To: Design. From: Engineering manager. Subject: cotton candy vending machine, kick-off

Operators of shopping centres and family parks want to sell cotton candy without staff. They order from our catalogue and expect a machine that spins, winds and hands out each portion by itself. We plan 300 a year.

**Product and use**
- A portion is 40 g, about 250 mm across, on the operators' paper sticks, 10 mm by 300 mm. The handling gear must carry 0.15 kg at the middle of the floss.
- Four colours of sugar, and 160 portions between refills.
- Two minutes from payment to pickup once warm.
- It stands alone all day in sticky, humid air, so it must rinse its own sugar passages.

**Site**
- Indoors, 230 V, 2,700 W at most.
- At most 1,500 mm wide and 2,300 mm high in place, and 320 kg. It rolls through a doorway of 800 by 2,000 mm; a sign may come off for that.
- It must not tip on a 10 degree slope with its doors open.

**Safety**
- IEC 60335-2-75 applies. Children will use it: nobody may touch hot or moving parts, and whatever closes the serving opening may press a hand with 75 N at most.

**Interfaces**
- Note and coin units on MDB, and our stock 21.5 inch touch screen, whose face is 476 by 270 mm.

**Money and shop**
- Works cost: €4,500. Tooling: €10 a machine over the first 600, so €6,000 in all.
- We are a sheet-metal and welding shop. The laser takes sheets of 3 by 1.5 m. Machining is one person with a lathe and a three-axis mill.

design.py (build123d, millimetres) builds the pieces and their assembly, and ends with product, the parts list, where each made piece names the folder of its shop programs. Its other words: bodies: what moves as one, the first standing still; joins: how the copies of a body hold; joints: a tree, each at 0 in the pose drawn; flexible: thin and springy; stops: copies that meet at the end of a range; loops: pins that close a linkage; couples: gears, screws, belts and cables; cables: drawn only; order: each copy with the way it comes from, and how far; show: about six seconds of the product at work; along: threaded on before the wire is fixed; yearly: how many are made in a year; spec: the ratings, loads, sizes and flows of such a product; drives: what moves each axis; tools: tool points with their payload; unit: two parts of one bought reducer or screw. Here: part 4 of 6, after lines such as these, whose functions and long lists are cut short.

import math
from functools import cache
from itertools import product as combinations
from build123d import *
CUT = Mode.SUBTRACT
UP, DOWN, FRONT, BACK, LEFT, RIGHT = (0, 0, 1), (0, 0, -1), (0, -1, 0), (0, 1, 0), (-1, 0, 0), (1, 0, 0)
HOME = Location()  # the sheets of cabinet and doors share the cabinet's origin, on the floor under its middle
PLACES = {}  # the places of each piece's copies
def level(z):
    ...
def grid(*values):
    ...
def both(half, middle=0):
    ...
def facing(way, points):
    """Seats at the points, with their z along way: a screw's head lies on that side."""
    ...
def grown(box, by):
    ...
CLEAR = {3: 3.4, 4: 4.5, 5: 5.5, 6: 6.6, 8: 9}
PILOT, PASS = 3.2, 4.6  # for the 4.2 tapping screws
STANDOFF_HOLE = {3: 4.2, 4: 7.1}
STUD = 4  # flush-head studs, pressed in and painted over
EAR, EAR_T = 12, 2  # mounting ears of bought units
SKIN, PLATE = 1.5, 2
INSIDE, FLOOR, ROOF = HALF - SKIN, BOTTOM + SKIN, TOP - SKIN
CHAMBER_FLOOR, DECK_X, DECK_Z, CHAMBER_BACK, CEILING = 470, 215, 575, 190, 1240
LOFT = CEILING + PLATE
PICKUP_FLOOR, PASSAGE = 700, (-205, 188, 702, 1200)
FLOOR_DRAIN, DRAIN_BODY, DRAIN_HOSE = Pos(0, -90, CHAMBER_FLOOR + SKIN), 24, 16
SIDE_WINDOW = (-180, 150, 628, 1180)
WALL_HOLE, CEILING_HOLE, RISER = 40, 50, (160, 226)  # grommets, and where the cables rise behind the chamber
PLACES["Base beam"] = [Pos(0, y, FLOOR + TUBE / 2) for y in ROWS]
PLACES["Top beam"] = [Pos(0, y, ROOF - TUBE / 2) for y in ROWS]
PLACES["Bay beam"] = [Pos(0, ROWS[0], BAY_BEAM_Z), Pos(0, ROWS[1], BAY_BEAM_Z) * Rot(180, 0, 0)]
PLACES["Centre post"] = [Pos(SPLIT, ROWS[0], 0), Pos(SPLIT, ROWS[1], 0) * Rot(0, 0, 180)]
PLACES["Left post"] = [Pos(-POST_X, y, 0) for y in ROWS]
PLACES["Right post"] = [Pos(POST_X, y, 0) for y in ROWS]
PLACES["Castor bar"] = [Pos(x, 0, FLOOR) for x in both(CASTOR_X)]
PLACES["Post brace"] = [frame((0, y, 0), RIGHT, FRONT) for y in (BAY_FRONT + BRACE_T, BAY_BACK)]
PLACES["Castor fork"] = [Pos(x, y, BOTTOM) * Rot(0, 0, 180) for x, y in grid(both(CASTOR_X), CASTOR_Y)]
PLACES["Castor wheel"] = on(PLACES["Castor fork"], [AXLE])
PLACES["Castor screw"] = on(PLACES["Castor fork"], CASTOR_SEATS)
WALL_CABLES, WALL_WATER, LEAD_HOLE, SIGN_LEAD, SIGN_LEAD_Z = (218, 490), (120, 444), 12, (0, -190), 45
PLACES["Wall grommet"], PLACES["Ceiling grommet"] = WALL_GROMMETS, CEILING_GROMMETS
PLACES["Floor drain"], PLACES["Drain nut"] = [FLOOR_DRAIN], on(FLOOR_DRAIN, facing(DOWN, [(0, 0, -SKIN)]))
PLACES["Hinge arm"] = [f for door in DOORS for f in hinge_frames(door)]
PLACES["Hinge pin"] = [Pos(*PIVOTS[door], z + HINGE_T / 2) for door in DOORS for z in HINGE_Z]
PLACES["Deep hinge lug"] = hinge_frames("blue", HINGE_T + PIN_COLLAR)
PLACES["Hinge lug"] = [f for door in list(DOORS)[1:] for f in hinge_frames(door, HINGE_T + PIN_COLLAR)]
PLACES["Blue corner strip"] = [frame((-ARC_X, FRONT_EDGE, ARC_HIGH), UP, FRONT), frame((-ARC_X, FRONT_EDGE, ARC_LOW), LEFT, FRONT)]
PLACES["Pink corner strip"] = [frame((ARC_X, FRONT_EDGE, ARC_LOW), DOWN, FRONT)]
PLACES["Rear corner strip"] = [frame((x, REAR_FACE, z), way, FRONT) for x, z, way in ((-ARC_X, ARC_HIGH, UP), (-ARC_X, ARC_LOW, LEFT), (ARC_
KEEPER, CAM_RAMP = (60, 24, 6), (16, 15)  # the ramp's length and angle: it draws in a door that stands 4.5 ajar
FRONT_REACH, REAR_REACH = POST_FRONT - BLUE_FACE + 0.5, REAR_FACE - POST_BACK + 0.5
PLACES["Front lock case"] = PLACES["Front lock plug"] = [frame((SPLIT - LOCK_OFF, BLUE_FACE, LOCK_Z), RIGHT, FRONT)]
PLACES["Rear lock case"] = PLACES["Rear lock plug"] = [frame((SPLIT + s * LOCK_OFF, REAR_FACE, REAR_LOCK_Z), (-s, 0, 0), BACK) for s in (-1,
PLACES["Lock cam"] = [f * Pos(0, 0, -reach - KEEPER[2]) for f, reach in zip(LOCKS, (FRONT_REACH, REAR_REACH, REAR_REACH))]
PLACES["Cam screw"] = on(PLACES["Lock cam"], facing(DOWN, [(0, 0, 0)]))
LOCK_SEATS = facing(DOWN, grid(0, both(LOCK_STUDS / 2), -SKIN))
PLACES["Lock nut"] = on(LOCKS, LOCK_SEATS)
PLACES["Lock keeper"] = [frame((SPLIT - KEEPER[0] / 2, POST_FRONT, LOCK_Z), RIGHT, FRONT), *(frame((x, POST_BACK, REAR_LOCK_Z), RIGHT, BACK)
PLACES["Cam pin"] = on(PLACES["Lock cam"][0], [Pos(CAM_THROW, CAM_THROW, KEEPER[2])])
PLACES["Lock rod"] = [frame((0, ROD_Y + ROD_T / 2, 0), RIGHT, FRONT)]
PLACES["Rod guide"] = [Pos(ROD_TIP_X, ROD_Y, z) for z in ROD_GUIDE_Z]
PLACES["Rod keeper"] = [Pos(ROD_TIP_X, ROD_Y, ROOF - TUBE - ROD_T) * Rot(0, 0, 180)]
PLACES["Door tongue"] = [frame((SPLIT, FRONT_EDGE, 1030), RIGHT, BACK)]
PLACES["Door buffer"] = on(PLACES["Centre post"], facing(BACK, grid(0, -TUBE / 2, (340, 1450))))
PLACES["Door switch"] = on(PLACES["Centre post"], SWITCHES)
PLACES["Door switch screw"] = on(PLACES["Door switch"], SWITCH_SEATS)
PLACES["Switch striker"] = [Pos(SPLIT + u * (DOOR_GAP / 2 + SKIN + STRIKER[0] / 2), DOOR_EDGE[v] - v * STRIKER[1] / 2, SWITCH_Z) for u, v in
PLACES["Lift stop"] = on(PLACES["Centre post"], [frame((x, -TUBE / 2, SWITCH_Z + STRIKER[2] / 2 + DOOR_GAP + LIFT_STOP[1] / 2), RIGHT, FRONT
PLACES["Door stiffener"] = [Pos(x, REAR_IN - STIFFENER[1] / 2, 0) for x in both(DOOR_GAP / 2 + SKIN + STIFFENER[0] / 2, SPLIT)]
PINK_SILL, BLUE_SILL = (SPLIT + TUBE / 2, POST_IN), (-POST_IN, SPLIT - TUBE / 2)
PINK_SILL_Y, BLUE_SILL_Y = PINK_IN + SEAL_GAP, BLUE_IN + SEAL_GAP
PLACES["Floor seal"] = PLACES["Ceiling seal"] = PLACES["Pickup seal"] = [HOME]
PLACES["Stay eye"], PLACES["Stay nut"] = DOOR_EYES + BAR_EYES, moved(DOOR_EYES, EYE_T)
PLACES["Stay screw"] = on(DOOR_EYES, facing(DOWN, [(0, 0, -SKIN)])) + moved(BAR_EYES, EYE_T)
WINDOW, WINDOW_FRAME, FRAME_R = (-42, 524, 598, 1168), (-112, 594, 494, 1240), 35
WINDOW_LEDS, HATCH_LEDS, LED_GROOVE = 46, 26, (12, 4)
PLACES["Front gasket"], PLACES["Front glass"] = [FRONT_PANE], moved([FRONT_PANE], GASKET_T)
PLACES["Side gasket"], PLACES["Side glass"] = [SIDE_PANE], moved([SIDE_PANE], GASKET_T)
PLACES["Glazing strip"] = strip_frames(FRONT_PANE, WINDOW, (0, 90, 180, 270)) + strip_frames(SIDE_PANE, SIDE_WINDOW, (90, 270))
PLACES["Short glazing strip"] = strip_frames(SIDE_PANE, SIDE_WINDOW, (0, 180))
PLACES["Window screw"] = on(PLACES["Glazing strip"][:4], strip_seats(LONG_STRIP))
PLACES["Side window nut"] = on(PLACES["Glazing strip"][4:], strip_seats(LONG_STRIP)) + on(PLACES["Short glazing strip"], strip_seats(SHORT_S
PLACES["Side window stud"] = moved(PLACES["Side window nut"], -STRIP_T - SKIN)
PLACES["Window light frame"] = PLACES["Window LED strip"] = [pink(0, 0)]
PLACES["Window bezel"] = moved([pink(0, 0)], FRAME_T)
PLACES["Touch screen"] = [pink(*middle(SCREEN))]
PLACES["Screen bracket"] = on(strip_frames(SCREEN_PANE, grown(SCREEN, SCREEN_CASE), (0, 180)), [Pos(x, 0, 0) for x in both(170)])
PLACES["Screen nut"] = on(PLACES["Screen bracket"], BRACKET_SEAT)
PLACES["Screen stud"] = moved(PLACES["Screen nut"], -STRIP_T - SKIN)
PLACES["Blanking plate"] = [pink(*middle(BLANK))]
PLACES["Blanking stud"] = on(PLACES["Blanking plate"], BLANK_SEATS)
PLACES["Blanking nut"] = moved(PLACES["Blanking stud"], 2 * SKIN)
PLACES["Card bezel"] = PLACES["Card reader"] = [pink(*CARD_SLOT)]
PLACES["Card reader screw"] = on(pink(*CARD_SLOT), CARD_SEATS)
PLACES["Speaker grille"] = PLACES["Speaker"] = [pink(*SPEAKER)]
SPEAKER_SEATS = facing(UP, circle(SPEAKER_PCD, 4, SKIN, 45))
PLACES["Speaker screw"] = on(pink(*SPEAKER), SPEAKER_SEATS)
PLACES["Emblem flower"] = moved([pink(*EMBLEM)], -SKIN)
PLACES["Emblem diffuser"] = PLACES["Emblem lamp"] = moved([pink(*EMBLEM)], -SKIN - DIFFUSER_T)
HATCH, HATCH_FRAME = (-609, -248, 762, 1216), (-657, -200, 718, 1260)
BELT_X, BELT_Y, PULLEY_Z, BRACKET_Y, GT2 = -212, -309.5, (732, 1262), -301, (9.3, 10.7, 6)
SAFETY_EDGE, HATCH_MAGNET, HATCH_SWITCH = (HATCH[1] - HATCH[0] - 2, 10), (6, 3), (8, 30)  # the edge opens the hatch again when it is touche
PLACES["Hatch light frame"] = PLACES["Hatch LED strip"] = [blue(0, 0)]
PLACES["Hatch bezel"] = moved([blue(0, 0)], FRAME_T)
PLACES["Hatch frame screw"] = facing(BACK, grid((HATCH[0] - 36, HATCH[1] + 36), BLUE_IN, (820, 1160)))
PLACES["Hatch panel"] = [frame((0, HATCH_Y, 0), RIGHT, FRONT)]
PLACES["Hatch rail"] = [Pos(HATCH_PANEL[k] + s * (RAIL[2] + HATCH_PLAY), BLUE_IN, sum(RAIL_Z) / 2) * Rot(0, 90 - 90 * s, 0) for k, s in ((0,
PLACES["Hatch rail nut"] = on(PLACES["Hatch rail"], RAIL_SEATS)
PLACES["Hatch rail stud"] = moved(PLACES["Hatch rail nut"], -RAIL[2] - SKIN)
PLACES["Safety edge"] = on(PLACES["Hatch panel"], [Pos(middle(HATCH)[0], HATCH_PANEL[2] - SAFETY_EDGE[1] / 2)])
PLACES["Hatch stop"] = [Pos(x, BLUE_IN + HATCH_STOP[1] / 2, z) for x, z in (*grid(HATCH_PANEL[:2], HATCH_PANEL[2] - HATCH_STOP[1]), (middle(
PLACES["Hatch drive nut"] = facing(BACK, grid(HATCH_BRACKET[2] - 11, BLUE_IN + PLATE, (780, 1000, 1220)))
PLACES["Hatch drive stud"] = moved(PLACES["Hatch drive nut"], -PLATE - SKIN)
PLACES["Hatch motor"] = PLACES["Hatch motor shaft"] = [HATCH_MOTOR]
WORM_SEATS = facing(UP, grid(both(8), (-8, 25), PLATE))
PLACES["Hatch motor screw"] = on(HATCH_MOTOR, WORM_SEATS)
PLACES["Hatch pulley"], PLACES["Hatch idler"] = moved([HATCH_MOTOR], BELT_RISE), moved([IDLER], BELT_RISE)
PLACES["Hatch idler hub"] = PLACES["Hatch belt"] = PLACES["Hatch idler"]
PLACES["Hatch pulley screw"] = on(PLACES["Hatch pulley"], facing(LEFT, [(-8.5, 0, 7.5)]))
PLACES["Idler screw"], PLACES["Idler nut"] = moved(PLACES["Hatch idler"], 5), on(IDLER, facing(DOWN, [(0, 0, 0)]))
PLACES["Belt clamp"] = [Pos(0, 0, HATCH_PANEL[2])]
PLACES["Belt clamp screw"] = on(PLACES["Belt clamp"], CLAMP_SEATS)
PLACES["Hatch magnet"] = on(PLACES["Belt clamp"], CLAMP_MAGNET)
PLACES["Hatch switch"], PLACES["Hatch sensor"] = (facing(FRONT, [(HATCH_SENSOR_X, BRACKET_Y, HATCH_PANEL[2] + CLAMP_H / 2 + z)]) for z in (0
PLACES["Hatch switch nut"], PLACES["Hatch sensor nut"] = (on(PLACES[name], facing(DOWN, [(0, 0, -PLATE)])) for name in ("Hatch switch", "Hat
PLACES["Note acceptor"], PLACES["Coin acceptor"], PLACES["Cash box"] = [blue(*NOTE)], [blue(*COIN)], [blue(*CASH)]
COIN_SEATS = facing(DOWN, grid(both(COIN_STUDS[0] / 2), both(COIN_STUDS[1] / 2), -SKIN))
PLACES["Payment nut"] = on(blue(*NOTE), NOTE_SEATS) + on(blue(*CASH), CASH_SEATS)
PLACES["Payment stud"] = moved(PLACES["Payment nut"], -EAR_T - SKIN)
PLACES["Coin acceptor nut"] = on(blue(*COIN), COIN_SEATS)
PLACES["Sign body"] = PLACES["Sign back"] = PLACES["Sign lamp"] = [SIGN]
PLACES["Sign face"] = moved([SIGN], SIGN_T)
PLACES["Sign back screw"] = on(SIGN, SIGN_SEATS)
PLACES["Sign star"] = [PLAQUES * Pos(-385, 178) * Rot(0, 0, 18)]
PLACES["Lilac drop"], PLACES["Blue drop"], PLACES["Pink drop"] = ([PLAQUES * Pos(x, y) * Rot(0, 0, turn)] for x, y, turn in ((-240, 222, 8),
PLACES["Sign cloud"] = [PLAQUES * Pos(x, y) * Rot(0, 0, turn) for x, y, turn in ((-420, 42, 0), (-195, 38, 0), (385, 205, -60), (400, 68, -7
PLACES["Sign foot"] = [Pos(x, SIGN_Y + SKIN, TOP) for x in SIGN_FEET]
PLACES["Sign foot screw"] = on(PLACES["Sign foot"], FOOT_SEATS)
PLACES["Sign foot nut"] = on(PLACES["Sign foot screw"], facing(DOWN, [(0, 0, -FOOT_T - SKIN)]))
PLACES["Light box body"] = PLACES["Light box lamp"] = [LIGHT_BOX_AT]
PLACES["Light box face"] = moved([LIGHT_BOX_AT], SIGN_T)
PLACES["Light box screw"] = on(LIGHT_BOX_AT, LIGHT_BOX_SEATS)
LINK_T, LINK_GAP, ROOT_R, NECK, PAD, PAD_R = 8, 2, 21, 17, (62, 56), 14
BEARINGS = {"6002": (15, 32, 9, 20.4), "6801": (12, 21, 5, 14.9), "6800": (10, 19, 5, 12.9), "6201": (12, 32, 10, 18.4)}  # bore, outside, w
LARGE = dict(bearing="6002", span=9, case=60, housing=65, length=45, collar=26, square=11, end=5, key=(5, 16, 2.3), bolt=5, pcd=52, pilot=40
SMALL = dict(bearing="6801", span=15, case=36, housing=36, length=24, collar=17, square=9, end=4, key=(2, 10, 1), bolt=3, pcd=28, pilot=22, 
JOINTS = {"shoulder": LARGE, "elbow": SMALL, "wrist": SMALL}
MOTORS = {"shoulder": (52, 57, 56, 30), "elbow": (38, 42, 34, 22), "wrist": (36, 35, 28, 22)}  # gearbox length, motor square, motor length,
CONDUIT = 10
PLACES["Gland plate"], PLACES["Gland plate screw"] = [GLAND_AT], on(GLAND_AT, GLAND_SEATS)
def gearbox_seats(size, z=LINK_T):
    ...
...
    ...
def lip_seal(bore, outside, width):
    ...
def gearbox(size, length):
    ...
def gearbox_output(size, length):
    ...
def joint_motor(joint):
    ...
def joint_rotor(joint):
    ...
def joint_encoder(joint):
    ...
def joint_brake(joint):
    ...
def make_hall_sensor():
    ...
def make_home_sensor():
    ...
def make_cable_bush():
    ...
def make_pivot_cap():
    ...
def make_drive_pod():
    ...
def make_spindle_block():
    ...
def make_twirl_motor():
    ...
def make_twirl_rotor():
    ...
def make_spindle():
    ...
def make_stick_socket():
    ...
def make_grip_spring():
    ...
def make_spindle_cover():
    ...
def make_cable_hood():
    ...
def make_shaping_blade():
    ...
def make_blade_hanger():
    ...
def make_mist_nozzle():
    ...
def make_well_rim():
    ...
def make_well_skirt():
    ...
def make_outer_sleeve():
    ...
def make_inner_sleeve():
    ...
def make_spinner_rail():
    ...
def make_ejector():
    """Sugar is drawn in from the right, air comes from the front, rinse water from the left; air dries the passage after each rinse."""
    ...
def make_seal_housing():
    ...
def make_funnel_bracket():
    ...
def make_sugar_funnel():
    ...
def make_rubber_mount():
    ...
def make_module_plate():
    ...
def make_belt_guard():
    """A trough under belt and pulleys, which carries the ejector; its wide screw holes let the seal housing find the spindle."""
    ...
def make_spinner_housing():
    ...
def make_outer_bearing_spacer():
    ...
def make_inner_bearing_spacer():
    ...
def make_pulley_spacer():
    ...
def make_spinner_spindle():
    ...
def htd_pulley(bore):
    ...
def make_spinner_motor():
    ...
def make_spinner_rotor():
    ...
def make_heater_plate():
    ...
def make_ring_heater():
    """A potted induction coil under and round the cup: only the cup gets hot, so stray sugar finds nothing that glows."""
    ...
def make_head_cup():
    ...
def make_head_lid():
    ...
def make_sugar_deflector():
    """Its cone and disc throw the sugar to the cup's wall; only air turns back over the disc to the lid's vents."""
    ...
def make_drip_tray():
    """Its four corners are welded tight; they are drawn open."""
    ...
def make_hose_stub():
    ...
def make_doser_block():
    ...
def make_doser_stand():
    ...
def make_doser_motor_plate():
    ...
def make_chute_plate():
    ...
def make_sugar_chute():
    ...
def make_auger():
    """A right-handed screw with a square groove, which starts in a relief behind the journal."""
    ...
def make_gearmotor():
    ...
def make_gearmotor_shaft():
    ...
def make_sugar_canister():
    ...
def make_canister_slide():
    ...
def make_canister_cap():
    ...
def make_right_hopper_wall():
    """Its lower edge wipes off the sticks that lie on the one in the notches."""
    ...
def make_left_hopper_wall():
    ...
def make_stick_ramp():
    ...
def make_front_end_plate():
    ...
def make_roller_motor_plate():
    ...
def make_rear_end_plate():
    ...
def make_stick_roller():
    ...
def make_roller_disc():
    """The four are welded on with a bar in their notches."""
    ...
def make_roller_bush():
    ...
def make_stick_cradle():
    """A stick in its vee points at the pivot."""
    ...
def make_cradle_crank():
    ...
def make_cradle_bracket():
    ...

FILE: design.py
def make_stick_guide():
    """Its dome is centred on the cradle's pivot."""
    (flange_d, t, h, bore), (mouth, taper), pivot = GUIDE, GUIDE_MOUTH, PLATE + CRADLE_Z
    top = pivot + DOME - 2
    with BuildPart() as p:
        turned([(0, -h), (GUIDE_NECK, -h, -1), (GUIDE_NECK, -t), (flange_d / 2, -t), (flange_d / 2, 0), (DOME, 0), (DOME, pivot + DOME, DOME), (0, pivot + DOME)])
        turned([(0, -h), (bore / 2, -h), (bore / 2, top - taper), (mouth / 2, top), (DOME, top), (DOME, top + 2), (0, top + 2)], CUT)
        holes(GUIDE_SEATS, PASS, t, 0)
        holes(GUIDE_SENSOR, 5, 10, 2)
    return p.part


# ================================================================ air, water and electrics
def hat(plane, near, far, rise, foot, z0, z1):
    """A raised panel on two feet, standing on the plane's x axis."""
    slab(folded([(near - foot, 0), (near, 0), (near, rise - SKIN), (far, rise - SKIN), (far, 0), (far + foot, 0)], SKIN), z0, z1, plane)


def make_electrical_panel():
    with BuildPart() as p:
        hat(Plane((0, REAR_WALL, 0), x_dir=UP, z_dir=LEFT), *PANEL[2:], PANEL_RISE, PANEL_FOOT, -PANEL[1], -PANEL[0])
        holes(PLACES["Panel nut"], CLEAR[5])
        holes(PLACES["Panel screw"], PILOT)
        holes(PLACES["Board standoff"], STANDOFF_HOLE[3])
        holes(PLACES["Earth stud"][5:6], STUD)
    return p.part


def make_pump_shelf():
    with BuildPart() as p:
        hat(Plane((0, 0, FLOOR), x_dir=BACK, z_dir=RIGHT), *SHELF[2:], SHELF_RISE, PANEL_FOOT, *SHELF[:2])
        holes(PLACES["Shelf nut"], CLEAR[5])
        holes(PLACES["Pump screw"], PILOT)
    return p.part


def make_breaker_box():
    x0, x1, y0, y1 = BREAKER_BOX
    with BuildPart() as p:
        hat(Plane((0, 0, LOFT), x_dir=BACK, z_dir=RIGHT), y0 + SKIN, y1 - SKIN, BREAKER_H, PANEL_FOOT + SKIN, x0, x1)
        cut_outs(*BREAKER_UNITS)
        holes(PLACES["Breaker screw"], PILOT)
        holes(PLACES["Breaker box screw"], PASS)
        holes(PLACES["Earth stud"][6:], STUD)
    return p.part


def eared(name, r=1):
    length, width, height, _ = UNITS[name]
    slab(centred(length, width, r), 0, height)
    slab(centred(length + 2 * EAR + 2, min(width, 16), 2), 0, EAR_T)
    holes(ear_seats(name), PASS)
    return length, width, height


def power_supply(name):
    with BuildPart() as p:
        length, width, height = eared(name)
        slab(rect((-length / 2, length / 2, width / 2 - 18, width / 2)), 14, height, mode=CUT)
        slab([disc(6, (10 * k, width / 2 - 9)) for k in range(-4, 5)], 14, 17)
        slab([disc(54, (-15, -55)), *slots(grid(both(22), (40, 48, 56)), 30, 3)], height - 2, height, mode=CUT)
    return p.part


def terminal_unit(name, count):
    """A unit with two rows of screw terminals along its top."""
    with BuildPart() as p:
        length, width, height = eared(name)
        slab([disc(5, (length * ((k + 0.5) / count - 0.5), y)) for k in range(count) for y in both(width / 2 - 6)], height - 3, height, mode=CUT)
    return p.part


def duct(name):
    with BuildPart() as p:
        length, width, height = eared(name, 0)
        slab(centred(length, width - 3), 2, height - 1.5, mode=CUT)
        count = (length - 20) // (2 * DUCT_PITCH)
        slab([centred(16, 30, at=(DUCT_PITCH * k, 20)) for k in range(-count, count + 1)], -width, width, Plane.XZ, CUT)
        if name == "Long duct":  # fingers broken out where the others join
            slab([centred(30, 30, at=(x, 20)) for x in both((DUCT_Z[2] - DUCT_Z[1]) / 2)], -width, width, Plane.XZ, CUT)
    return p.part


def spigots(name):
    count = 4 if name == "Water valve" else 2
    return [(UNITS[name][0] * ((k + 0.5) / count - 0.5), 0) for k in range(count)]


def pump(name):
    with BuildPart() as p:
        height = eared(name, 10)[2]
        slab([disc(8, at) for at in spigots(name)], height, height + 12)
        slab([disc(5, at) for at in spigots(name)], height - 10, height + 12, mode=CUT)
    return p.part


def fitting(name):
    with BuildPart() as p:
        eared(name, 5)
    return p.part


def flush_unit(name, knob):
    length, width, depth, _ = FLUSH_UNITS[name]
    with BuildPart() as p:
        slab(centred(length, width), -depth, 0)
        slab(centred(length + 2 * EAR + 2, width + 8, 3), 0, EAR_T)
        holes(ear_seats(name), PASS)
        slab(knob, EAR_T, EAR_T + 6)
    return p.part


def make_blower():
    flange_d, _, inlet = BLOWER
    with BuildPart() as p:
        turned([(inlet / 2, 0), (flange_d / 2, 0), (flange_d / 2, EAR_T), (69, EAR_T), (69, 46, 6), (40, 50), (38, 60, 4), (0, 60), (0, 22), (35, 22), (35, 40), (66, 40), (66, 6), (inlet / 2, 6)])
        with Locations(Pos(0, 0, 24)):
            with PolarLocations(67, 8):
                Box(10, 34, 28, mode=CUT)
        holes(BLOWER_SEATS, PASS)
    return p.part


def make_floss_filter():
    height = PLENUM[3] - PLENUM[2]
    with BuildPart() as p:
        slab(rect(grown(pane(PLENUM), -4), 3), 0, FILTER_T)
        slab(centred(40, height + 4 * EAR, 6), 0, EAR_T)
        holes(FILTER_SEATS, CLEAR[5])
    return p.part


def make_door_fan():
    with BuildPart() as p:
        slab(centred(FAN[0], FAN[0], 5), 0, FAN[1])
        rod(FAN[0] - 4, 0, FAN[1], mode=CUT)
        rod(42, 2, FAN[1])
        slab([centred(FAN[0] - 2, 5), centred(5, FAN[0] - 2)], FAN[1] - 3, FAN[1])
        holes(FAN_SEATS, PILOT, FAN[1] + SKIN)
    return p.part


def make_fan_guard():
    low, high = FAN[1], FAN[1] + SKIN
    with BuildPart() as p:
        for d in range(20, FAN[0], 16):
            turned(rect((d / 2 - SKIN, d / 2, low, high)))
        with BuildSketch(level(low)) as spokes:
            for turn in (45, 135):
                SlotCenterToCenter(2 * math.hypot(*tuple(FAN_SEATS[0].position)[:2]), 2 * SKIN, turn)
        extrude(spokes.sketch, SKIN)
        holes(FAN_GUARD_SEATS, 9, SKIN, 0, Mode.ADD)
        holes(FAN_GUARD_SEATS, PASS)
    return p.part


def tank(size, *necks):
    w, depth, h = size
    with BuildPart() as p:
        slab(centred(w, depth, 25), 0, h)
        slab([disc(56, at) for at in necks], h, h + 16)
        slab(centred(w - 4, depth - 4, 23), 2, h - 2, mode=CUT)
        slab([disc(24, at) for at in necks], h - 2, h + 16, mode=CUT)
    return p.part


def make_controller_board():
    with BuildPart() as p:
        slab(centred(*BOARD), 0, BOARD_T)
        holes(BOARD_SEATS, 3.2)
    return p.part


# ================================================================ parts lists
BLUE, PINK, SHELL, INNER = "#b4d2e4 paint", "#e9a9cf paint", "#a3b4be paint", "#8fa2b0 paint"
TEAL, YELLOW, BLACK, STEEL, ZINC, ALU = "#17607a paint", "#c9cf3a plastic", "black plastic", "stainless steel", "zinc steel", "aluminium"
DC01, S235, SS304, SS303, AL6061, ACETAL = "steel DC01", "mild steel S235", "stainless steel 304", "stainless steel 303", "aluminium 6061-T6", "acetal (POM)"

MADE = {  # material, finish, and the piece whose shape it has
    **dict.fromkeys(("Base beam", "Top beam", "Bay beam", "Centre post", "Left post", "Right post", "Castor bar", "Spinner rail", "Funnel bracket", "Hinge arm", "Lock keeper", "Switch striker", "Lift stop"), (S235, INNER)),
    **dict.fromkeys(("Floor", "Roof", "Right shell"), (DC01, SHELL)),
    **dict.fromkeys(("Partition", "Ceiling", "Chamber liner", "Chamber back", "Pickup liner", "Base box", "Plenum", "Breaker box"), (DC01, INNER)),
    **dict.fromkeys(("Left shell", "Blue door", "Blue corner strip", "Hatch drive bracket"), (DC01, BLUE)),
    **dict.fromkeys(("Pink door", "Pink corner strip", "Blanking plate", "Emblem flower"), (DC01, PINK)),
    **dict.fromkeys(("Rear left door", "Rear right door", "Sign back", "Sign foot"), (DC01, SHELL)),
    "Rear corner strip": (DC01, SHELL, "Pink corner strip"), "Door tongue": (DC01, PINK), "Hatch stop": (S235, BLUE),
    "Door stiffener": (S235, SHELL), "Hinge lug": (S235, SHELL), "Deep hinge lug": (S235, BLUE), "Hatch rail": ("aluminium 6063-T6", ALU), "Hinge pin": (SS303, STEEL), "Lock cam": (S235, ZINC),
    **dict.fromkeys(("Glazing strip", "Short glazing strip", "Screen bracket", "Electrical panel", "Pump shelf", "Gland plate"), ("galvanised steel DX51D", ZINC)),
    "Window light frame": ("acrylic", "#f4b070 plastic"), "Hatch light frame": ("acrylic", "#9fdca8 plastic"), "Window bezel": ("acrylic", "#e9a9cf plastic"), "Hatch bezel": ("acrylic", "#b4d2e4 plastic"),
    "Hatch panel": ("acrylic", "#c9a9cb plastic"), "Emblem diffuser": ("acrylic", "white plastic"), "Speaker grille": (DC01, "#2e2e30 paint"),
    "Card bezel": ("PA12", "#ddb92e plastic"), "Belt clamp": ("PA12", BLACK),
    "Sign body": ("acrylic", "#c6dcee plastic"), "Sign face": ("acrylic", "#c6dcee plastic"), "Sign star": ("acrylic", "#eeea86 plastic"), "Sign cloud": ("acrylic", "white plastic"),
    "Lilac drop": ("acrylic", "#c6b8e0 plastic"), "Blue drop": ("acrylic", "#9fd2ee plastic", "Lilac drop"), "Pink drop": ("acrylic", "#ecc2dc plastic", "Lilac drop"),
    "Light box body": ("acrylic", "#c57fb6 plastic"), "Light box face": ("acrylic", "#cc8fd0 plastic"),
    **dict.fromkeys(("Base plate", "Upper link", "Forearm", "Wrist plate", "Stick socket"), (AL6061, TEAL)),
    **dict.fromkeys(("Shoulder housing", "Joint housing", "Spindle block", "Spinner housing", "Outer bearing spacer", "Sugar deflector", "Doser block"), (AL6061, ALU)),
    **dict.fromkeys(("Head cup", "Head lid"), ("stainless steel 430", STEEL)),
    **dict.fromkeys(("Shoulder shaft", "Joint shaft", "Shoulder spacer", "Joint spacer", "Joint sleeve", "Spindle", "Spinner spindle", "Inner bearing spacer", "Pulley spacer"), (SS303, STEEL)),
    **dict.fromkeys(("Pivot cap", "Spindle cover", "Cable hood"), ("PA12", YELLOW)), "Drive pod": ("ABS", YELLOW),
    "Grip spring": ("stainless spring steel 301", STEEL), "Shaping blade": (SS304, "#33363a paint"),
    **dict.fromkeys(("Blade hanger", "Well rim", "Well skirt", "Outer sleeve", "Inner sleeve", "Module plate", "Belt guard", "Heater plate", "Drip tray", "Hose stub", "Doser stand", "Doser motor plate", "Roller motor plate",
                     "Chute plate", "Sugar chute", "Right hopper wall", "Left hopper wall", "Stick ramp", "Front end plate", "Rear end plate", "Stick roller", "Roller disc", "Stick cradle", "Cradle crank", "Cradle bracket",
                     "Exhaust duct"), (SS304, STEEL)),
    "Auger": (SS303, STEEL), **dict.fromkeys(("Roller bush", "Stick guide", "Seal housing"), (ACETAL, "white plastic")),
    "Controller board": ("FR4", "green plastic"), "Post brace": (S235, INNER),
    "Cam pin": (SS303, STEEL), "Lock rod": (S235, ZINC), "Rod guide": (S235, BLUE), "Rod keeper": (S235, INNER, "Rod guide"),
}

STANDARD = {
    **dict.fromkeys(("Window screw", "Hatch frame screw"), "TAPPING 3.5x9.5"), **dict.fromkeys(("Sign back screw", "Light box screw"), "TAPPING 3.5x13"),
    **dict.fromkeys(("Hanger screw", "Doser stand screw", "Feeder screw", "Roller bush screw", "Gland plate screw", "Fan guard screw",
                     "Blower screw", "Panel screw", "Pump screw", "Lamp screw", "Breaker screw", "Inlet screw", "Breaker box screw"), "TAPPING 4.2x9.5"),
    **dict.fromkeys(("Fan screw", "Roller plate screw", "Stick guide screw"), "TAPPING 4.2x13"),
    **dict.fromkeys(("Side window nut", "Screen nut", "Blanking nut", "Hatch drive nut", "Hatch rail nut", "Payment nut", "Coin acceptor nut", "Lock nut", "Panel nut", "Shelf nut", "Earth nut"), "ISO4032 M4"),

    "Castor screw": "ISO4762 M8x16", "Door switch screw": "ISO7380 M4x8", "Tray screw": "ISO7380 M4x6", "Card reader screw": "TAPPING 2.9x9.5", "Spinner socket screw": "ISO7380 M4x6", "Guard screw": "ISO7380 M4x6", "Cam screw": "ISO7380 M5x12", "Door buffer": "FOOT 20x12", "Speaker screw": "ISO7380 M4x8",
    "Hatch motor screw": "ISO7380 M3x8", "Hatch pulley screw": "ISO4026 M3x6", "Idler screw": "ISO7380 M5x25", "Idler nut": "ISO7040 M5", "Belt clamp screw": "ISO4762 M3x16",
    "Hatch magnet": "MAGNET 6x3", "Home magnet": "MAGNET 4x2", "Sign foot screw": "ISO7380 M6x12", "Sign foot nut": "CLINCH M6",
    "Shoulder gearbox screw": "ISO10642 M5x60", "Joint gearbox screw": "ISO10642 M3x40",
    "Shoulder end screw": "ISO7380 M5x10", "Joint end screw": "ISO7380 M4x10", "Shoulder stop pin": "ISO2338 6x16", "Joint stop pin": "ISO2338 4x12", "Base plate screw": "ISO10642 M5x16", "Base plate nut": "CLINCH M5",
    "Cap screw": "ISO7380 M3x16", "Pod screw": "ISO7380 M3x8", "Twirl motor screw": "ISO10642 M3x30", "Spindle set screw": "ISO4026 M3x4", "Socket set screw": "ISO4026 M4x6",
    "Grip spring screw": "ISO7380 M3x5", "Block screw": "ISO10642 M3x12", "Cover screw": "ISO4762 M3x8", "Hood screw": "ISO7380 M3x18", "Blade screw": "ISO7380 M4x6", "Nozzle nut": "ISO4035 M8",
    "Stay screw": "ISO7380 M5x12", "Stay nut": "ISO7040 M5", "Hatch sensor nut": "ISO4035 M5", "Hatch switch nut": "ISO4035 M8", "Filter nut": "DIN466 M4", "Stick sensor nut": "ISO4035 M5",
    "Rim screw": "ISO7380 M4x10", "Rim standoff": "STANDOFF M4x35", "Ejector screw": "ISO7380 M4x20", "Mount nut": "ISO7040 M6", "Spinner housing screw": "ISO7380 M5x10",
    "Spinner motor screw": "ISO7380 M5x10", "Pulley screw": "ISO4026 M4x6", "Heater plate screw": "ISO4762 M4x10", "Heater screw": "ISO4762 M4x10", "Cup screw": "ISO4762 M5x12",
    "Lid screw": "ISO4017 M4x10", "Deflector screw": "ISO4017 M5x10", "Auger set screw": "ISO4026 M4x6", "Doser motor screw": "ISO10642 M3x8", "Doser screw": "ISO4762 M4x10",
    "Roller motor screw": "ISO10642 M3x8", "Roller set screw": "ISO4026 M4x6", "Cradle motor screw": "ISO10642 M3x8", "Crank set screw": "ISO4026 M4x8", "Board screw": "ISO7380 M3x6", "Board standoff": "STANDOFF M3x8",
    **{f"{kind} bearing {race}": f"BEARING {size}" for kind, size in (("Shoulder", "6002"), ("Joint", "6801"), ("Spindle", "6800"), ("Spinner", "6201")) for race in ("outer", "inner")},
}
STUDS = {"Side window stud": "Right shell", "Screen stud": "Pink door", "Blanking stud": "Blanking plate", "Hatch drive stud": "Blue door", "Hatch rail stud": "Blue door", "Payment stud": "Blue door",
         "Panel stud": "Chamber back", "Filter stud": "Chamber back", "Shelf stud": "Floor"}  # and the sheets that they are pressed into
STANDARD |= dict.fromkeys(STUDS, "STUD M4x8") | {"Earth stud": "STUD M4x10"}
STAINLESS = ("Cup screw", "Lid screw", "Deflector screw", "Nozzle nut")  # A2: sugar or water runs over them and on to the floss


def threads(seats, d, start, end, male=False):
    """Threads along the seats' z."""
    return [{"male": male, "d": d, "pitch": PITCH[d], "from": list((s * Pos(0, 0, start)).position), "to": list((s * Pos(0, 0, end)).position)} for s in seats]


def joint_drive(joint, name, grams):
    size, parts = JOINTS[joint], {}
    for part, finish, weight in zip(("gearbox", "output", "motor", "rotor", "encoder", "brake"), (ZINC, STEEL, "blackened steel", STEEL, BLACK, "blackened steel"), grams):
        parts[f"{joint.capitalize()} {part}"] = (name, finish, "steel", weight, threads(gearbox_seats(size, 0), size["bolt"], 0, -10) if part == "gearbox" else [])
    return parts


GROMMETS = {"Wall grommet": (WALL_HOLE, SKIN, "Partition"), "Ceiling grommet": (CEILING_HOLE, PLATE, "Ceiling"), "Lead grommet": (LEAD_HOLE, PLATE, "Ceiling"),
            "Roof grommet": (LEAD_HOLE, SKIN, "Roof"), "Conduit grommet": (CONDUIT + 6, PLATE, "Gland plate"), "Exhaust grommet": (LEAD_HOLE, SKIN, "Exhaust duct")}
EDGE_SEALS = {"Floor seal": (0.9, "Chamber liner"), "Ceiling seal": (0.8, "Ceiling"), "Pickup seal": (0.4, "Pickup liner"), "Exhaust seal": (1.1, "Exhaust duct")}  # metres, and the sheet that each grips
CASTOR, DC_GEARMOTOR, BLDC = "braked swivel castor 63 mm, 120 kg", "planetary gear motor 36 mm, 24 V 10 W, 60 rpm, 3 N m", "brushless motor NEMA 23, 24 V 200 W, 5000 rpm"
SLOW_GEARMOTOR, CANISTER_NAME = "planetary gear motor 36 mm with encoder and RS-485 driver, 24 V 3 W, 10 rpm, 3 N m", "vending canister 2.5 L with cap and shut-off slide"
WORM_MOTOR, TWIRL_MOTOR, SHAFT_TAPS = "worm gear motor 24 V 8 W, 150 rpm, 0.25 N m", "stepper motor NEMA 14 x 36, 24 V 1 A, 0.2 N m", threads(gearbox_seats(SMALL, 0), 3, 0, -8)
BOUGHT = {  # what it is, finish, material, grams, threads
    "Castor fork": (CASTOR, "blackened steel", "steel", 520), "Castor wheel": (CASTOR, "black rubber", "polyurethane", 140),
    **{name: (f"grommet for a {hole} hole in {sheet} sheet", "black rubber", "rubber", round(hole / 10, 1)) for name, (hole, sheet, _) in GROMMETS.items()},
    "Earth washer": ("toothed lock washer DIN 6798 A 4.3", ZINC, "steel", 0.14),
    **{name: (f"push-on edge seal with steel clip and sponge bulb 10, {metres} m", "black rubber", "rubber EPDM", round(110 * metres)) for name, (metres, _) in EDGE_SEALS.items()},
    "Floor drain": ("strainer drain M24 with gasket and 16 hose tail", STEEL, "stainless steel", 50, threads([HOME], DRAIN_BODY, 0, -12, True)),
    "Drain nut": ("back nut M24", STEEL, "stainless steel", 24, threads([HOME], DRAIN_BODY, 0, 7)),
    **{f"{end} lock case": (f"pop-out T-handle cam lock, {end.lower()} length", "chrome", "zinc", 260, threads(LOCK_SEATS, 4, 0, 8, True)) for end in ("Front", "Rear")},
    **{f"{end} lock plug": (f"pop-out T-handle cam lock, {end.lower()} length", "chrome", "zinc", 60, threads([Pos(0, 0, -reach)], 5, 0.2 - KEEPER[2], 9)) for end, reach in (("Front", FRONT_REACH), ("Rear", REAR_REACH))},
    "Door switch": ("door interlock switch 24 V 3 A, 6 mm travel", BLACK, "plastic", 12), "Stay eye": ("crimp eye M5 for 2 mm wire rope", STEEL, "stainless steel", 1.1),
    "Front glass": ("toughened glass 590 x 594 x 5", "clear", "glass", 4380), "Side glass": ("toughened glass 354 x 576 x 5", "clear", "glass", 2550),
    "Front gasket": ("self-adhesive glazing tape 10 x 3, 2.3 m", "black rubber", "foam", 12), "Side gasket": ("self-adhesive glazing tape 10 x 3, 1.8 m", "black rubber", "foam", 10),
    "Window LED strip": ("self-adhesive RGB LED strip 12 V 18 W", "white plastic", "plastic", 60), "Hatch LED strip": ("self-adhesive RGB LED strip 12 V 12 W", "white plastic", "plastic", 40),
    "Touch screen": ("open-frame 21.5 inch touch screen with computer and 4G, 12 V 36 W", "#141416 plastic", "steel", 4800),
    "Card reader": ("insert card reader 12 V 2 W", BLACK, "plastic", 180), "Speaker": ("speaker 3 inch, 8 ohm 5 W", BLACK, "steel", 280, threads(SPEAKER_SEATS, 4, -2 * SKIN, -8)),
    "Emblem lamp": ("round LED panel 220, 12 V 5 W", "white plastic", "plastic", 220), "Sign lamp": ("LED panel 12 V 24 W", "white plastic", "plastic", 480), "Light box lamp": ("LED panel 12 V 10 W", "white plastic", "plastic", 300),
    "Note acceptor": ("MDB note acceptor with stacker 24 V 12 W", "#262626 plastic", "plastic", 1300),
    "Coin acceptor": ("MDB coin acceptor 24 V 4 W", "chrome", "zinc", 480, threads(COIN_SEATS, 4, 0, 8, True)), "Cash box": ("locking coin box", ZINC, "steel", 1000),
    "Hatch motor": (WORM_MOTOR, ZINC, "steel", 190, threads(WORM_SEATS, 3, -PLATE, -PLATE - 7)), "Hatch motor shaft": (WORM_MOTOR, STEEL, "steel", 10),
    "Hatch pulley": ("GT2 timing pulley 30 teeth, bore 6", ALU, "aluminium", 10, threads(facing(LEFT, [(0, 0, 7.5)]), 3, 3, 9)),
    "Hatch idler": ("GT2 idler pulley 30 teeth with ball bearing", ALU, "aluminium", 8), "Hatch idler hub": ("GT2 idler pulley 30 teeth with ball bearing", STEEL, "steel", 4),
    "Hatch belt": ("timing belt 1120-GT2-6", "black rubber", "rubber", 10),
    "Safety edge": ("self-adhesive safety edge 5 x 10 with 8k2 end resistor, 24 V", "black rubber", "rubber EPDM", 20),
    "Hatch switch": ("magnetic safety switch M8 x 30 with signal contact, 24 V 0.5 A", STEEL, "steel", 10, threads([HOME], HATCH_SWITCH[0], 0, -HATCH_SWITCH[1], True)),
    **{name: (f"{kind} sensor M5 x 20, 24 V", STEEL, "steel", 4, threads([HOME], 5, 0, -20, True)) for name, kind in (("Hatch sensor", "Hall"), ("Stick sensor", "photoelectric"))},
    "Home sensor": ("Hall sensor 6.5 x 20 with an M5 nose, 24 V", STEEL, "steel", 4, threads([HOME], 5, 0, -LINK_T, True)), "Cable bush": ("rubber cable bush 5 x 8 for a 7 hole", "black rubber", "rubber", 0.2),
    **joint_drive("shoulder", "closed-loop stepper motor NEMA 23, 24 V 3 A, with brake, multi-turn absolute encoder and 20:1 planetary gearbox, keyed shaft, 20 N m at the output", (620, 180, 520, 180, 40, 380)),
    **joint_drive("elbow", "closed-loop stepper motor NEMA 17, 24 V 1.5 A, with brake, multi-turn absolute encoder and 20:1 planetary gearbox, keyed shaft, 5 N m at the output", (140, 45, 170, 50, 18, 150)),
    **joint_drive("wrist", "closed-loop stepper motor NEMA 14, 24 V 0.8 A, with brake, multi-turn absolute encoder and 14:1 planetary gearbox, keyed shaft, 1.5 N m at the output", (125, 40, 90, 30, 14, 100)),
    "Shoulder seal": ("radial lip seal G 20 x 26 x 4", "black rubber", "rubber NBR", 1.8), "Joint seal": ("radial lip seal G 14 x 20 x 3", "black rubber", "rubber NBR", 1),
    "Spindle seal": ("radial lip seal 12 x 19 x 3, food grade", "black rubber", "rubber FKM", 1),
    "Shoulder end washer": ("large washer DIN 9021 M5", STEEL, "steel", 1), "Joint end washer": ("large washer DIN 9021 M4", STEEL, "steel", 1),
    "Twirl motor": (TWIRL_MOTOR, "blackened steel", "steel", 130, threads(TWIRL_SEATS, 3, -BLOCK_LENGTH, -BLOCK_LENGTH - 5)), "Twirl rotor": (TWIRL_MOTOR, STEEL, "steel", 40),
    "Mist nozzle": ("bulkhead mist nozzle M8", "blackened steel", "stainless steel", 25, threads([HOME], 8, 0, -10, True)),
    "Ejector": ("venturi conveying ejector with rinse port and check valves", STEEL, "stainless steel", 260, threads(EJECTOR_SEATS, 4, -SKIN, -SKIN - 9)),
    "Sugar funnel": ("stainless funnel 100", STEEL, "stainless steel", 110),
    "Rubber mount": ("rubber vibration mount 25 x 20, M6", "black rubber", "steel", 28, threads([HOME], 6, 0, -RAIL_BAR[1], True) + threads([HOME], 6, MOUNT[1], MOUNT[1] + 12, True)),
    "Spindle pulley": ("HTD 5M timing pulley 20 teeth, bore 12", ALU, "aluminium", 28, threads(facing(RIGHT, [(0, 0, PULLEY_SCREW_Z)]), 4, 6, 13)),
    "Motor pulley": ("HTD 5M timing pulley 20 teeth, bore 8", ALU, "aluminium", 32, threads(facing(RIGHT, [(0, 0, PULLEY_SCREW_Z)]), 4, 4, 13)),
    "Spinner belt": ("timing belt 450-5M-9", "black rubber", "rubber", 16),
    "Spinner motor": (BLDC, "blackened steel", "steel", 1050, threads(MOTOR_SEATS, 5, -MODULE_T, -MODULE_T - 10)), "Spinner rotor": (BLDC, STEEL, "steel", 350),
    "Ring heater": ("potted induction coil 230 V 1200 W with infrared thermocouple, thermostat and thermal fuse", STEEL, "ceramic", 560, threads(HEATER_SEATS, 4, -HEATER_T, -HEATER_T - 9)),
    "Doser motor": (DC_GEARMOTOR, ZINC, "steel", 320, SHAFT_TAPS), "Doser motor shaft": (DC_GEARMOTOR, STEEL, "steel", 12),
    "Roller motor": (SLOW_GEARMOTOR, ZINC, "steel", 320, SHAFT_TAPS), "Roller motor shaft": (SLOW_GEARMOTOR, STEEL, "steel", 12),
    "Cradle motor": (SLOW_GEARMOTOR, ZINC, "steel", 320, SHAFT_TAPS), "Cradle motor shaft": (SLOW_GEARMOTOR, STEEL, "steel", 12),
    "Sugar canister": (CANISTER_NAME, "#dfe6ea plastic", "PP", 220), "Canister cap": (CANISTER_NAME, "white plastic", "PP", 7), "Canister slide": (CANISTER_NAME, "white plastic", "PP", 6),
    "Blower": ("centrifugal blower 133, 24 V 35 W", BLACK, "plastic", 900), "Floss filter": ("washable stainless mesh filter 166 x 392", STEEL, "stainless steel", 450),
    "Door fan": ("fan 120 x 25, 24 V 4 W", BLACK, "plastic", 160), "Fan guard": ("wire finger guard 120", ZINC, "steel", 35),
    "Terminal strip": ("covered barrier terminal strip 12 ways, 250 V 25 A", BLACK, "plastic", 130), "Mains filter": ("mains filter 250 V 16 A", ZINC, "steel", 190),
    "Earth bar": ("earth terminal bar 10 ways", "brass", "brass", 80),
    "Drive supply": ("enclosed power supply 24 V 600 W", ALU, "aluminium", 950), "Light supply": ("enclosed power supply 12 V 200 W", ALU, "aluminium", 760),
    "Relay module": ("relay module 16 channels, RS-485, 24 V 5 A", "#2c7a46 plastic", "plastic", 260), "Heater driver": ("enclosed induction generator 230 V 1200 W, 24 V enable input", BLACK, "aluminium", 520),
    "Contactor": ("contactor 4 poles 25 A, coil 24 V 3 W", "light grey plastic", "plastic", 360), "Stepper driver": ("closed-loop stepper driver RS-485, 24 V 4 A", BLACK, "aluminium", 280),
    "Spinner driver": ("brushless motor driver 24 V 15 A", BLACK, "aluminium", 300), "Fuse block": ("covered blade fuse block 8 ways with return bar, 32 V 30 A", BLACK, "plastic", 140),
    "Arm socket": ("keyed socket 36 poles, 24 V 4 A, with its plug", "dark grey plastic", "plastic", 70), "Spinner socket": ("keyed socket 14 poles and earth, sealed to IP67, 250 V 16 A, with its plug", "dark grey plastic", "plastic", 110),
    "Long duct": ("slotted wiring duct 30 x 40 x 520", "light grey plastic", "PVC", 130), "Duct": ("slotted wiring duct 30 x 40 x 196", "light grey plastic", "PVC", 50),
    "Air pump": ("oil-free piston air pump 24 V 80 W, 100 L/min", BLACK, "aluminium", 2100), "Water pump": ("diaphragm water pump 24 V 20 W", BLACK, "plastic", 550),
    "Water valve": ("solenoid valve block with three outlets, 24 V 5 W", "white plastic", "plastic", 260), "Humidifier": ("ultrasonic humidifier with fan 24 V 25 W", "white plastic", "plastic", 600),
    "Chamber lamp": ("sealed LED lamp 12 V 8 W", "white plastic", "plastic", 180), "Climate sensor": ("temperature and humidity sensor RS-485, 24 V", "white plastic", "plastic", 25),
    "Pickup sensor": ("photoelectric sensor with background suppression, 24 V", BLACK, "plastic", 20),
    "Breaker": ("residual-current breaker with switch, lamp and shrouded terminals, 250 V 16 A 30 mA, panel mount", "light grey plastic", "plastic", 220), "Service display": ("service display 3.5 inch, 24 V 2 W", "dark grey plastic", "plastic", 150),
    "Stop button": ("emergency stop button 24 V 3 A", "#c0281e plastic", "plastic", 60), "Mains inlet": ("IEC C20 inlet with switch, fuse, cord retainer and insulating boot, 250 V 16 A", BLACK, "plastic", 80),
    "Clean tank": ("water tank 20 L with level switch", "white plastic", "HDPE", 1100), "Waste tank": ("water tank 8 L with level switch", "white plastic", "HDPE", 600),
}
for name, (kind, *_) in MADE.items():
    PLACES.setdefault(name, [HOME])


def placed(name, piece=None):
    """The copies of a piece; a standard part is drawn from its size."""
    shape = piece or standard(STANDARD[name])
    return [at * shape for at in PLACES[name]]


if __name__ == "__main__":
    assembly = Compound(children=[
        *placed("Base beam", make_base_beam()),  # Base beam
        *placed("Top beam", make_top_beam()),  # Top beam
        *placed("Bay beam", make_bay_beam()),  # Bay beam
        *placed("Centre post", make_centre_post()),  # Centre post
        *placed("Left post", make_left_post()),  # Left post
        *placed("Right post", make_right_post()),  # Right post
        *placed("Castor bar", make_castor_bar()),  # Castor bar
        *placed("Post brace", make_post_brace()),  # Post brace
        *placed("Spinner rail", make_spinner_rail()),  # Spinner rail
        *placed("Funnel bracket", make_funnel_bracket()),  # Funnel bracket
        *placed("Hinge arm", make_hinge_arm()),  # Hinge arm
        *placed("Lock keeper", make_lock_keeper()),  # Lock keeper
        *placed("Switch striker", make_switch_striker()),  # Switch striker
        *placed("Lift stop", make_lift_stop()),  # Lift stop
        *placed("Door stiffener", make_door_stiffener()),  # Door stiffener
        HOME * make_floor(),  # Floor-1
        HOME * make_roof(),  # Roof-1
        HOME * make_right_shell(),  # Right shell-1
        HOME * make_partition(),  # Partition-1
        HOME * make_ceiling(),  # Ceiling-1
        HOME * make_chamber_liner(),  # Chamber liner-1
        HOME * make_chamber_back(),  # Chamber back-1
        HOME * make_pickup_liner(),  # Pickup liner-1
        HOME * make_base_box(),  # Base box-1
        HOME * make_plenum(),  # Plenum-1
        HOME * make_exhaust_duct(),  # Exhaust duct-1
        *placed("Gland plate", make_gland_plate()),  # Gland plate
        HOME * make_breaker_box(),  # Breaker box-1
        HOME * make_left_shell(),  # Left shell-1
        HOME * make_blue_door(),  # Blue door-1
        *placed("Blue corner strip", make_blue_corner_strip()),  # Blue corner strip
        HOME * make_hatch_drive_bracket(),  # Hatch drive bracket-1
        HOME * make_pink_door(),  # Pink door-1
        *placed("Pink corner strip", make_pink_corner_strip()),  # Pink corner strip
        *placed("Blanking plate", make_blanking_plate()),  # Blanking plate
        *placed("Emblem flower", make_emblem_flower()),  # Emblem flower
        HOME * make_rear_left_door(),  # Rear left door-1
        HOME * make_rear_right_door(),  # Rear right door-1
        *placed("Sign back", make_sign_back()),  # Sign back
        *placed("Sign foot", make_sign_foot()),  # Sign foot
        *placed("Rear corner strip", make_pink_corner_strip()),  # Rear corner strip
        *placed("Door tongue", make_door_tongue()),  # Door tongue
        *placed("Hatch stop", make_hatch_stop()),  # Hatch stop
        *placed("Hinge lug", make_hinge_lug()),  # Hinge lug
        *placed("Deep hinge lug", make_deep_hinge_lug()),  # Deep hinge lug
        *placed("Hatch rail", make_hatch_rail()),  # Hatch rail
        *placed("Hinge pin", make_hinge_pin()),  # Hinge pin
        *placed("Lock cam", make_lock_cam()),  # Lock cam
        *placed("Cam pin", make_cam_pin()),  # Cam pin
        *placed("Lock rod", make_lock_rod()),  # Lock rod
        *placed("Rod guide", make_rod_guide()),  # Rod guide
        *placed("Rod keeper", make_rod_guide()),  # Rod keeper
        *placed("Glazing strip", make_glazing_strip()),  # Glazing strip
        *placed("Short glazing strip", make_short_glazing_strip()),  # Short glazing strip
        *placed("Screen bracket", make_screen_bracket()),  # Screen bracket
        HOME * make_electrical_panel(),  # Electrical panel-1
        HOME * make_pump_shelf(),  # Pump shelf-1
        *placed("Window light frame", make_window_light_frame()),  # Window light frame
        *placed("Hatch light frame", make_hatch_light_frame()),  # Hatch light frame
        *placed("Window bezel", make_window_bezel()),  # Window bezel
        *placed("Hatch bezel", make_hatch_bezel()),  # Hatch bezel
        *placed("Hatch panel", make_hatch_panel()),  # Hatch panel
        *placed("Emblem diffuser", make_emblem_diffuser()),  # Emblem diffuser

        *placed("Speaker grille", make_speaker_grille()),  # Speaker grille
        *placed("Card bezel", make_card_bezel()),  # Card bezel
        *placed("Belt clamp", make_belt_clamp()),  # Belt clamp
        *placed("Sign body", make_sign_body()),  # Sign body
        *placed("Sign face", make_sign_face()),  # Sign face
        *placed("Sign star", make_sign_star()),  # Sign star
        *placed("Sign cloud", make_sign_cloud()),  # Sign cloud
        *placed("Lilac drop", make_lilac_drop()),  # Lilac drop
        *placed("Blue drop", make_lilac_drop()),  # Blue drop
        *placed("Pink drop", make_lilac_drop()),  # Pink drop
        *placed("Light box body", make_light_box_body()),  # Light box body
        *placed("Light box face", make_light_box_face()),  # Light box face
        *placed("Base plate", make_base_plate()),  # Base plate
        *placed("Upper link", make_upper_link()),  # Upper link
        *placed("Forearm", make_forearm()),  # Forearm
        *placed("Wrist plate", make_wrist_plate()),  # Wrist plate
        *placed("Stick socket", make_stick_socket()),  # Stick socket
        *placed("Shoulder housing", make_shoulder_housing()),  # Shoulder housing
        *placed("Joint housing", make_joint_housing()),  # Joint housing
        *placed("Spindle block", make_spindle_block()),  # Spindle block
        *placed("Spinner housing", make_spinner_housing()),  # Spinner housing
        *placed("Outer bearing spacer", make_outer_bearing_spacer()),  # Outer bearing spacer
        *placed("Head cup", make_head_cup()),  # Head cup
        *placed("Head lid", make_head_lid()),  # Head lid
        *placed("Sugar deflector", make_sugar_deflector()),  # Sugar deflector
        *placed("Doser block", make_doser_block()),  # Doser block
        *placed("Shoulder shaft", make_shoulder_shaft()),  # Shoulder shaft
        *placed("Joint shaft", make_joint_shaft()),  # Joint shaft
        *placed("Shoulder spacer", make_shoulder_spacer()),  # Shoulder spacer
        *placed("Joint spacer", make_joint_spacer()),  # Joint spacer
        *placed("Joint sleeve", make_joint_sleeve()),  # Joint sleeve
        *placed("Spindle", make_spindle()),  # Spindle
        *placed("Spinner spindle", make_spinner_spindle()),  # Spinner spindle
        *placed("Inner bearing spacer", make_inner_bearing_spacer()),  # Inner bearing spacer
        *placed("Pulley spacer", make_pulley_spacer()),  # Pulley spacer
        *placed("Pivot cap", make_pivot_cap()),  # Pivot cap
        *placed("Spindle cover", make_spindle_cover()),  # Spindle cover
        *placed("Cable hood", make_cable_hood()),  # Cable hood
        *placed("Drive pod", make_drive_pod()),  # Drive pod
        *placed("Grip spring", make_grip_spring()),  # Grip spring
        *placed("Shaping blade", make_shaping_blade()),  # Shaping blade
        HOME * make_blade_hanger(),  # Blade hanger-1
        *placed("Well rim", make_well_rim()),  # Well rim
        *placed("Well skirt", make_well_skirt()),  # Well skirt
        *placed("Outer sleeve", make_outer_sleeve()),  # Outer sleeve
        *placed("Inner sleeve", make_inner_sleeve()),  # Inner sleeve
        *placed("Module plate", make_module_plate()),  # Module plate
        *placed("Belt guard", make_belt_guard()),  # Belt guard
        *placed("Seal housing", make_seal_housing()),  # Seal housing
        *placed("Heater plate", make_heater_plate()),  # Heater plate
        HOME * make_drip_tray(),  # Drip tray-1
        *placed("Hose stub", make_hose_stub()),  # Hose stub
        *placed("Doser stand", make_doser_stand()),  # Doser stand
        *placed("Doser motor plate", make_doser_motor_plate()),  # Doser motor plate
        *placed("Roller motor plate", make_roller_motor_plate()),  # Roller motor plate
        *placed("Chute plate", make_chute_plate()),  # Chute plate
        *placed("Sugar chute", make_sugar_chute()),  # Sugar chute
        *placed("Right hopper wall", make_right_hopper_wall()),  # Right hopper wall
        *placed("Left hopper wall", make_left_hopper_wall()),  # Left hopper wall
        *placed("Stick ramp", make_stick_ramp()),  # Stick ramp
        *placed("Front end plate", make_front_end_plate()),  # Front end plate
        *placed("Rear end plate", make_rear_end_plate()),  # Rear end plate
        *placed("Auger", make_auger()),  # Auger
        *placed("Stick roller", make_stick_roller()),  # Stick roller
        *placed("Roller disc", make_roller_disc()),  # Roller disc
        *placed("Roller bush", make_roller_bush()),  # Roller bush
        *placed("Stick cradle", make_stick_cradle()),  # Stick cradle
        *placed("Cradle crank", make_cradle_crank()),  # Cradle crank
        *placed("Cradle bracket", make_cradle_bracket()),  # Cradle bracket
        *placed("Stick guide", make_stick_guide()),  # Stick guide
        *placed("Controller board", make_controller_board()),  # Controller board
        *placed("Castor fork", make_castor_fork()),  # Castor fork
        *placed("Castor wheel", make_castor_wheel()),  # Castor wheel
        *placed("Wall grommet", grommet("Wall grommet")),  # Wall grommet
        *placed("Ceiling grommet", grommet("Ceiling grommet")),  # Ceiling grommet
        *placed("Lead grommet", grommet("Lead grommet")),  # Lead grommet
        *placed("Roof grommet", grommet("Roof grommet")),  # Roof grommet
        *placed("Conduit grommet", grommet("Conduit grommet")),  # Conduit grommet
        *placed("Exhaust grommet", grommet("Exhaust grommet")),  # Exhaust grommet
        HOME * edge_seal(liner_path(*PINK_SILL), SKIN, PINK_SILL_Y),  # Floor seal-1
        HOME * edge_seal(grid(PINK_SILL, CEILING), PLATE, PINK_SILL_Y),  # Ceiling seal-1
        HOME * edge_seal(grid(BLUE_SILL, PICKUP_FLOOR), SKIN, BLUE_SILL_Y),  # Pickup seal-1
        HOME * make_exhaust_seal(),  # Exhaust seal-1
        *placed("Floor drain", make_floor_drain()),  # Floor drain
        *placed("Drain nut", make_drain_nut()),  # Drain nut
        *placed("Earth washer", ring(8, 4.3, 0, 0.5)),  # Earth washer
        *placed("Front lock case", lock_case(FRONT_REACH)),  # Front lock case
        *placed("Rear lock case", lock_case(REAR_REACH)),  # Rear lock case
        *placed("Front lock plug", lock_plug(FRONT_REACH)),  # Front lock plug
        *placed("Rear lock plug", lock_plug(REAR_REACH)),  # Rear lock plug
        *placed("Door switch", make_door_switch()),  # Door switch
        *placed("Stay eye", make_stay_eye()),  # Stay eye
        *placed("Front glass", glass(WINDOW)),  # Front glass
        *placed("Side glass", glass(SIDE_WINDOW)),  # Side glass
        *placed("Front gasket", gasket(WINDOW)),  # Front gasket
        *placed("Side gasket", gasket(SIDE_WINDOW)),  # Side gasket
        *placed("Window LED strip", led_strip(WINDOW, WINDOW_LEDS)),  # Window LED strip
        *placed("Hatch LED strip", led_strip(HATCH, HATCH_LEDS)),  # Hatch LED strip
        *placed("Touch screen", make_touch_screen()),  # Touch screen
        *placed("Card reader", make_card_reader()),  # Card reader
        *placed("Speaker", make_speaker()),  # Speaker
        *placed("Emblem lamp", make_emblem_lamp()),  # Emblem lamp
        *placed("Sign lamp", make_sign_lamp()),  # Sign lamp
        *placed("Light box lamp", make_light_box_lamp()),  # Light box lamp
        *placed("Note acceptor", make_note_acceptor()),  # Note acceptor
        *placed("Coin acceptor", make_coin_acceptor()),  # Coin acceptor
        *placed("Cash box", make_cash_box()),  # Cash box
        *placed("Hatch motor", make_hatch_motor()),  # Hatch motor
        *placed("Hatch motor shaft", make_hatch_motor_shaft()),  # Hatch motor shaft
        *placed("Hatch pulley", make_hatch_pulley()),  # Hatch pulley
        *placed("Hatch idler", make_hatch_idler()),  # Hatch idler
        *placed("Hatch idler hub", make_hatch_idler_hub()),  # Hatch idler hub
        *placed("Hatch belt", belt(PULLEY_Z[1] - PULLEY_Z[0], *GT2[:2], *both(GT2[2] / 2))),  # Hatch belt
        *placed("Hatch sensor", make_hall_sensor()),  # Hatch sensor
        *placed("Hatch switch", make_hatch_switch()),  # Hatch switch
        *placed("Safety edge", make_safety_edge()),  # Safety edge
        *placed("Stick sensor", make_hall_sensor()),  # Stick sensor
        *placed("Home sensor", make_home_sensor()),  # Home sensor
        *placed("Cable bush", make_cable_bush()),  # Cable bush
        *placed("Shoulder gearbox", gearbox(LARGE, MOTORS["shoulder"][0])),  # Shoulder gearbox
        *placed("Shoulder output", gearbox_output(LARGE, MOTORS["shoulder"][0])),  # Shoulder output
        *placed("Shoulder motor", joint_motor("shoulder")),  # Shoulder motor
        *placed("Shoulder rotor", joint_rotor("shoulder")),  # Shoulder rotor
        *placed("Shoulder encoder", joint_encoder("shoulder")),  # Shoulder encoder
        *placed("Shoulder brake", joint_brake("shoulder")),  # Shoulder brake
        *placed("Elbow gearbox", gearbox(SMALL, MOTORS["elbow"][0])),  # Elbow gearbox
        *placed("Elbow output", gearbox_output(SMALL, MOTORS["elbow"][0])),  # Elbow output
        *placed("Elbow motor", joint_motor("elbow")),  # Elbow motor
        *placed("Elbow rotor", joint_rotor("elbow")),  # Elbow rotor
        *placed("Elbow encoder", joint_encoder("elbow")),  # Elbow encoder
        *placed("Elbow brake", joint_brake("elbow")),  # Elbow brake
        *placed("Wrist gearbox", gearbox(SMALL, MOTORS["wrist"][0])),  # Wrist gearbox
        *placed("Wrist output", gearbox_output(SMALL, MOTORS["wrist"][0])),  # Wrist output
        *placed("Wrist motor", joint_motor("wrist")),  # Wrist motor
        *placed("Wrist rotor", joint_rotor("wrist")),  # Wrist rotor
        *placed("Wrist encoder", joint_encoder("wrist")),  # Wrist encoder
        *placed("Wrist brake", joint_brake("wrist")),  # Wrist brake
        *placed("Shoulder seal", lip_seal(LARGE["spacer"], *LARGE["seal"])),  # Shoulder seal
        *placed("Joint seal", lip_seal(SMALL["spacer"], *SMALL["seal"])),  # Joint seal
        *placed("Spindle seal", lip_seal(BEARINGS["6201"][0], *LIP_SEAL)),  # Spindle seal
        *placed("Shoulder end washer", standard("DIN9021 M5")),  # Shoulder end washer
        *placed("Joint end washer", standard("DIN9021 M4")),  # Joint end washer
        *placed("Twirl motor", make_twirl_motor()),  # Twirl motor
        *placed("Twirl rotor", make_twirl_rotor()),  # Twirl rotor
        *placed("Mist nozzle", make_mist_nozzle()),  # Mist nozzle
        *placed("Ejector", make_ejector()),  # Ejector
        *placed("Sugar funnel", make_sugar_funnel()),  # Sugar funnel
        *placed("Rubber mount", make_rubber_mount()),  # Rubber mount
        *placed("Spindle pulley", htd_pulley(12)),  # Spindle pulley
        *placed("Motor pulley", htd_pulley(8)),  # Motor pulley
        *placed("Spinner belt", belt(BELT_CENTRES, *HTD[:2], *both(HTD[2] / 2, -6))),  # Spinner belt
        *placed("Spinner motor", make_spinner_motor()),  # Spinner motor
        *placed("Spinner rotor", make_spinner_rotor()),  # Spinner rotor
        *placed("Ring heater", make_ring_heater()),  # Ring heater
        *placed("Doser motor", make_gearmotor()),  # Doser motor
        *placed("Doser motor shaft", make_gearmotor_shaft()),  # Doser motor shaft
        *placed("Roller motor", make_gearmotor()),  # Roller motor
        *placed("Roller motor shaft", make_gearmotor_shaft()),  # Roller motor shaft
        *placed("Cradle motor", make_gearmotor()),  # Cradle motor
        *placed("Cradle motor shaft", make_gearmotor_shaft()),  # Cradle motor shaft
        *placed("Sugar canister", make_sugar_canister()),  # Sugar canister
        *placed("Canister cap", make_canister_cap()),  # Canister cap
        *placed("Canister slide", make_canister_slide()),  # Canister slide
        *placed("Blower", make_blower()),  # Blower
        *placed("Floss filter", make_floss_filter()),  # Floss filter
        *placed("Door fan", make_door_fan()),  # Door fan
        *placed("Fan guard", make_fan_guard()),  # Fan guard
        *placed("Terminal strip", terminal_unit("Terminal strip", 12)),  # Terminal strip
        *placed("Mains filter", terminal_unit("Mains filter", 2)),  # Mains filter
        *placed("Earth bar", terminal_unit("Earth bar", 5)),  # Earth bar
        *placed("Drive supply", power_supply("Drive supply")),  # Drive supply
        *placed("Light supply", power_supply("Light supply")),  # Light supply
        *placed("Relay module", terminal_unit("Relay module", 8)),  # Relay module
        *placed("Heater driver", terminal_unit("Heater driver", 2)),  # Heater driver
        *placed("Contactor", terminal_unit("Contactor", 4)),  # Contactor
        *placed("Stepper driver", terminal_unit("Stepper driver", 10)),  # Stepper driver
        *placed("Spinner driver", terminal_unit("Spinner driver", 10)),  # Spinner driver
        *placed("Fuse block", terminal_unit("Fuse block", 8)),  # Fuse block
        *placed("Arm socket", fitting("Arm socket")),  # Arm socket
        *placed("Spinner socket", fitting("Spinner socket")),  # Spinner socket
        *placed("Long duct", duct("Long duct")),  # Long duct
        *placed("Duct", duct("Duct")),  # Duct
        *placed("Air pump", pump("Air pump")),  # Air pump
        *placed("Water pump", pump("Water pump")),  # Water pump
        *placed("Water valve", pump("Water valve")),  # Water valve
        *placed("Humidifier", pump("Humidifier")),  # Humidifier
        *placed("Chamber lamp", fitting("Chamber lamp")),  # Chamber lamp
        *placed("Climate sensor", fitting("Climate sensor")),  # Climate sensor
        *placed("Pickup sensor", fitting("Pickup sensor")),  # Pickup sensor
        *placed("Breaker", flush_unit("Breaker", centred(34, 10, 2))),  # Breaker
        *placed("Service display", flush_unit("Service display", centred(76, 56, 2))),  # Service display
        *placed("Stop button", flush_unit("Stop button", disc(36))),  # Stop button
        *placed("Mains inlet", flush_unit("Mains inlet", centred(58, 26, 3))),  # Mains inlet
        *placed("Clean tank", tank(CLEAN_TANK, (0, 110))),  # Clean tank
        *placed("Waste tank", tank(WASTE_TANK, *WASTE_NECKS)),  # Waste tank
        *placed("Window screw"),  # Window screw
        *placed("Hatch frame screw"),  # Hatch frame screw
        *placed("Sign back screw"),  # Sign back screw
        *placed("Light box screw"),  # Light box screw
        *placed("Hanger screw"),  # Hanger screw
        *placed("Doser stand screw"),  # Doser stand screw
        *placed("Feeder screw"),  # Feeder screw
        *placed("Blower screw"),  # Blower screw
        *placed("Filter nut"),  # Filter nut
        *placed("Gland plate screw"),  # Gland plate screw
        *placed("Fan guard screw"),  # Fan guard screw
        *placed("Panel screw"),  # Panel screw
        *placed("Pump screw"),  # Pump screw
        *placed("Lamp screw"),  # Lamp screw
        *placed("Breaker screw"),  # Breaker screw
        *placed("Inlet screw"),  # Inlet screw
        *placed("Breaker box screw"),  # Breaker box screw
        *placed("Fan screw"),  # Fan screw
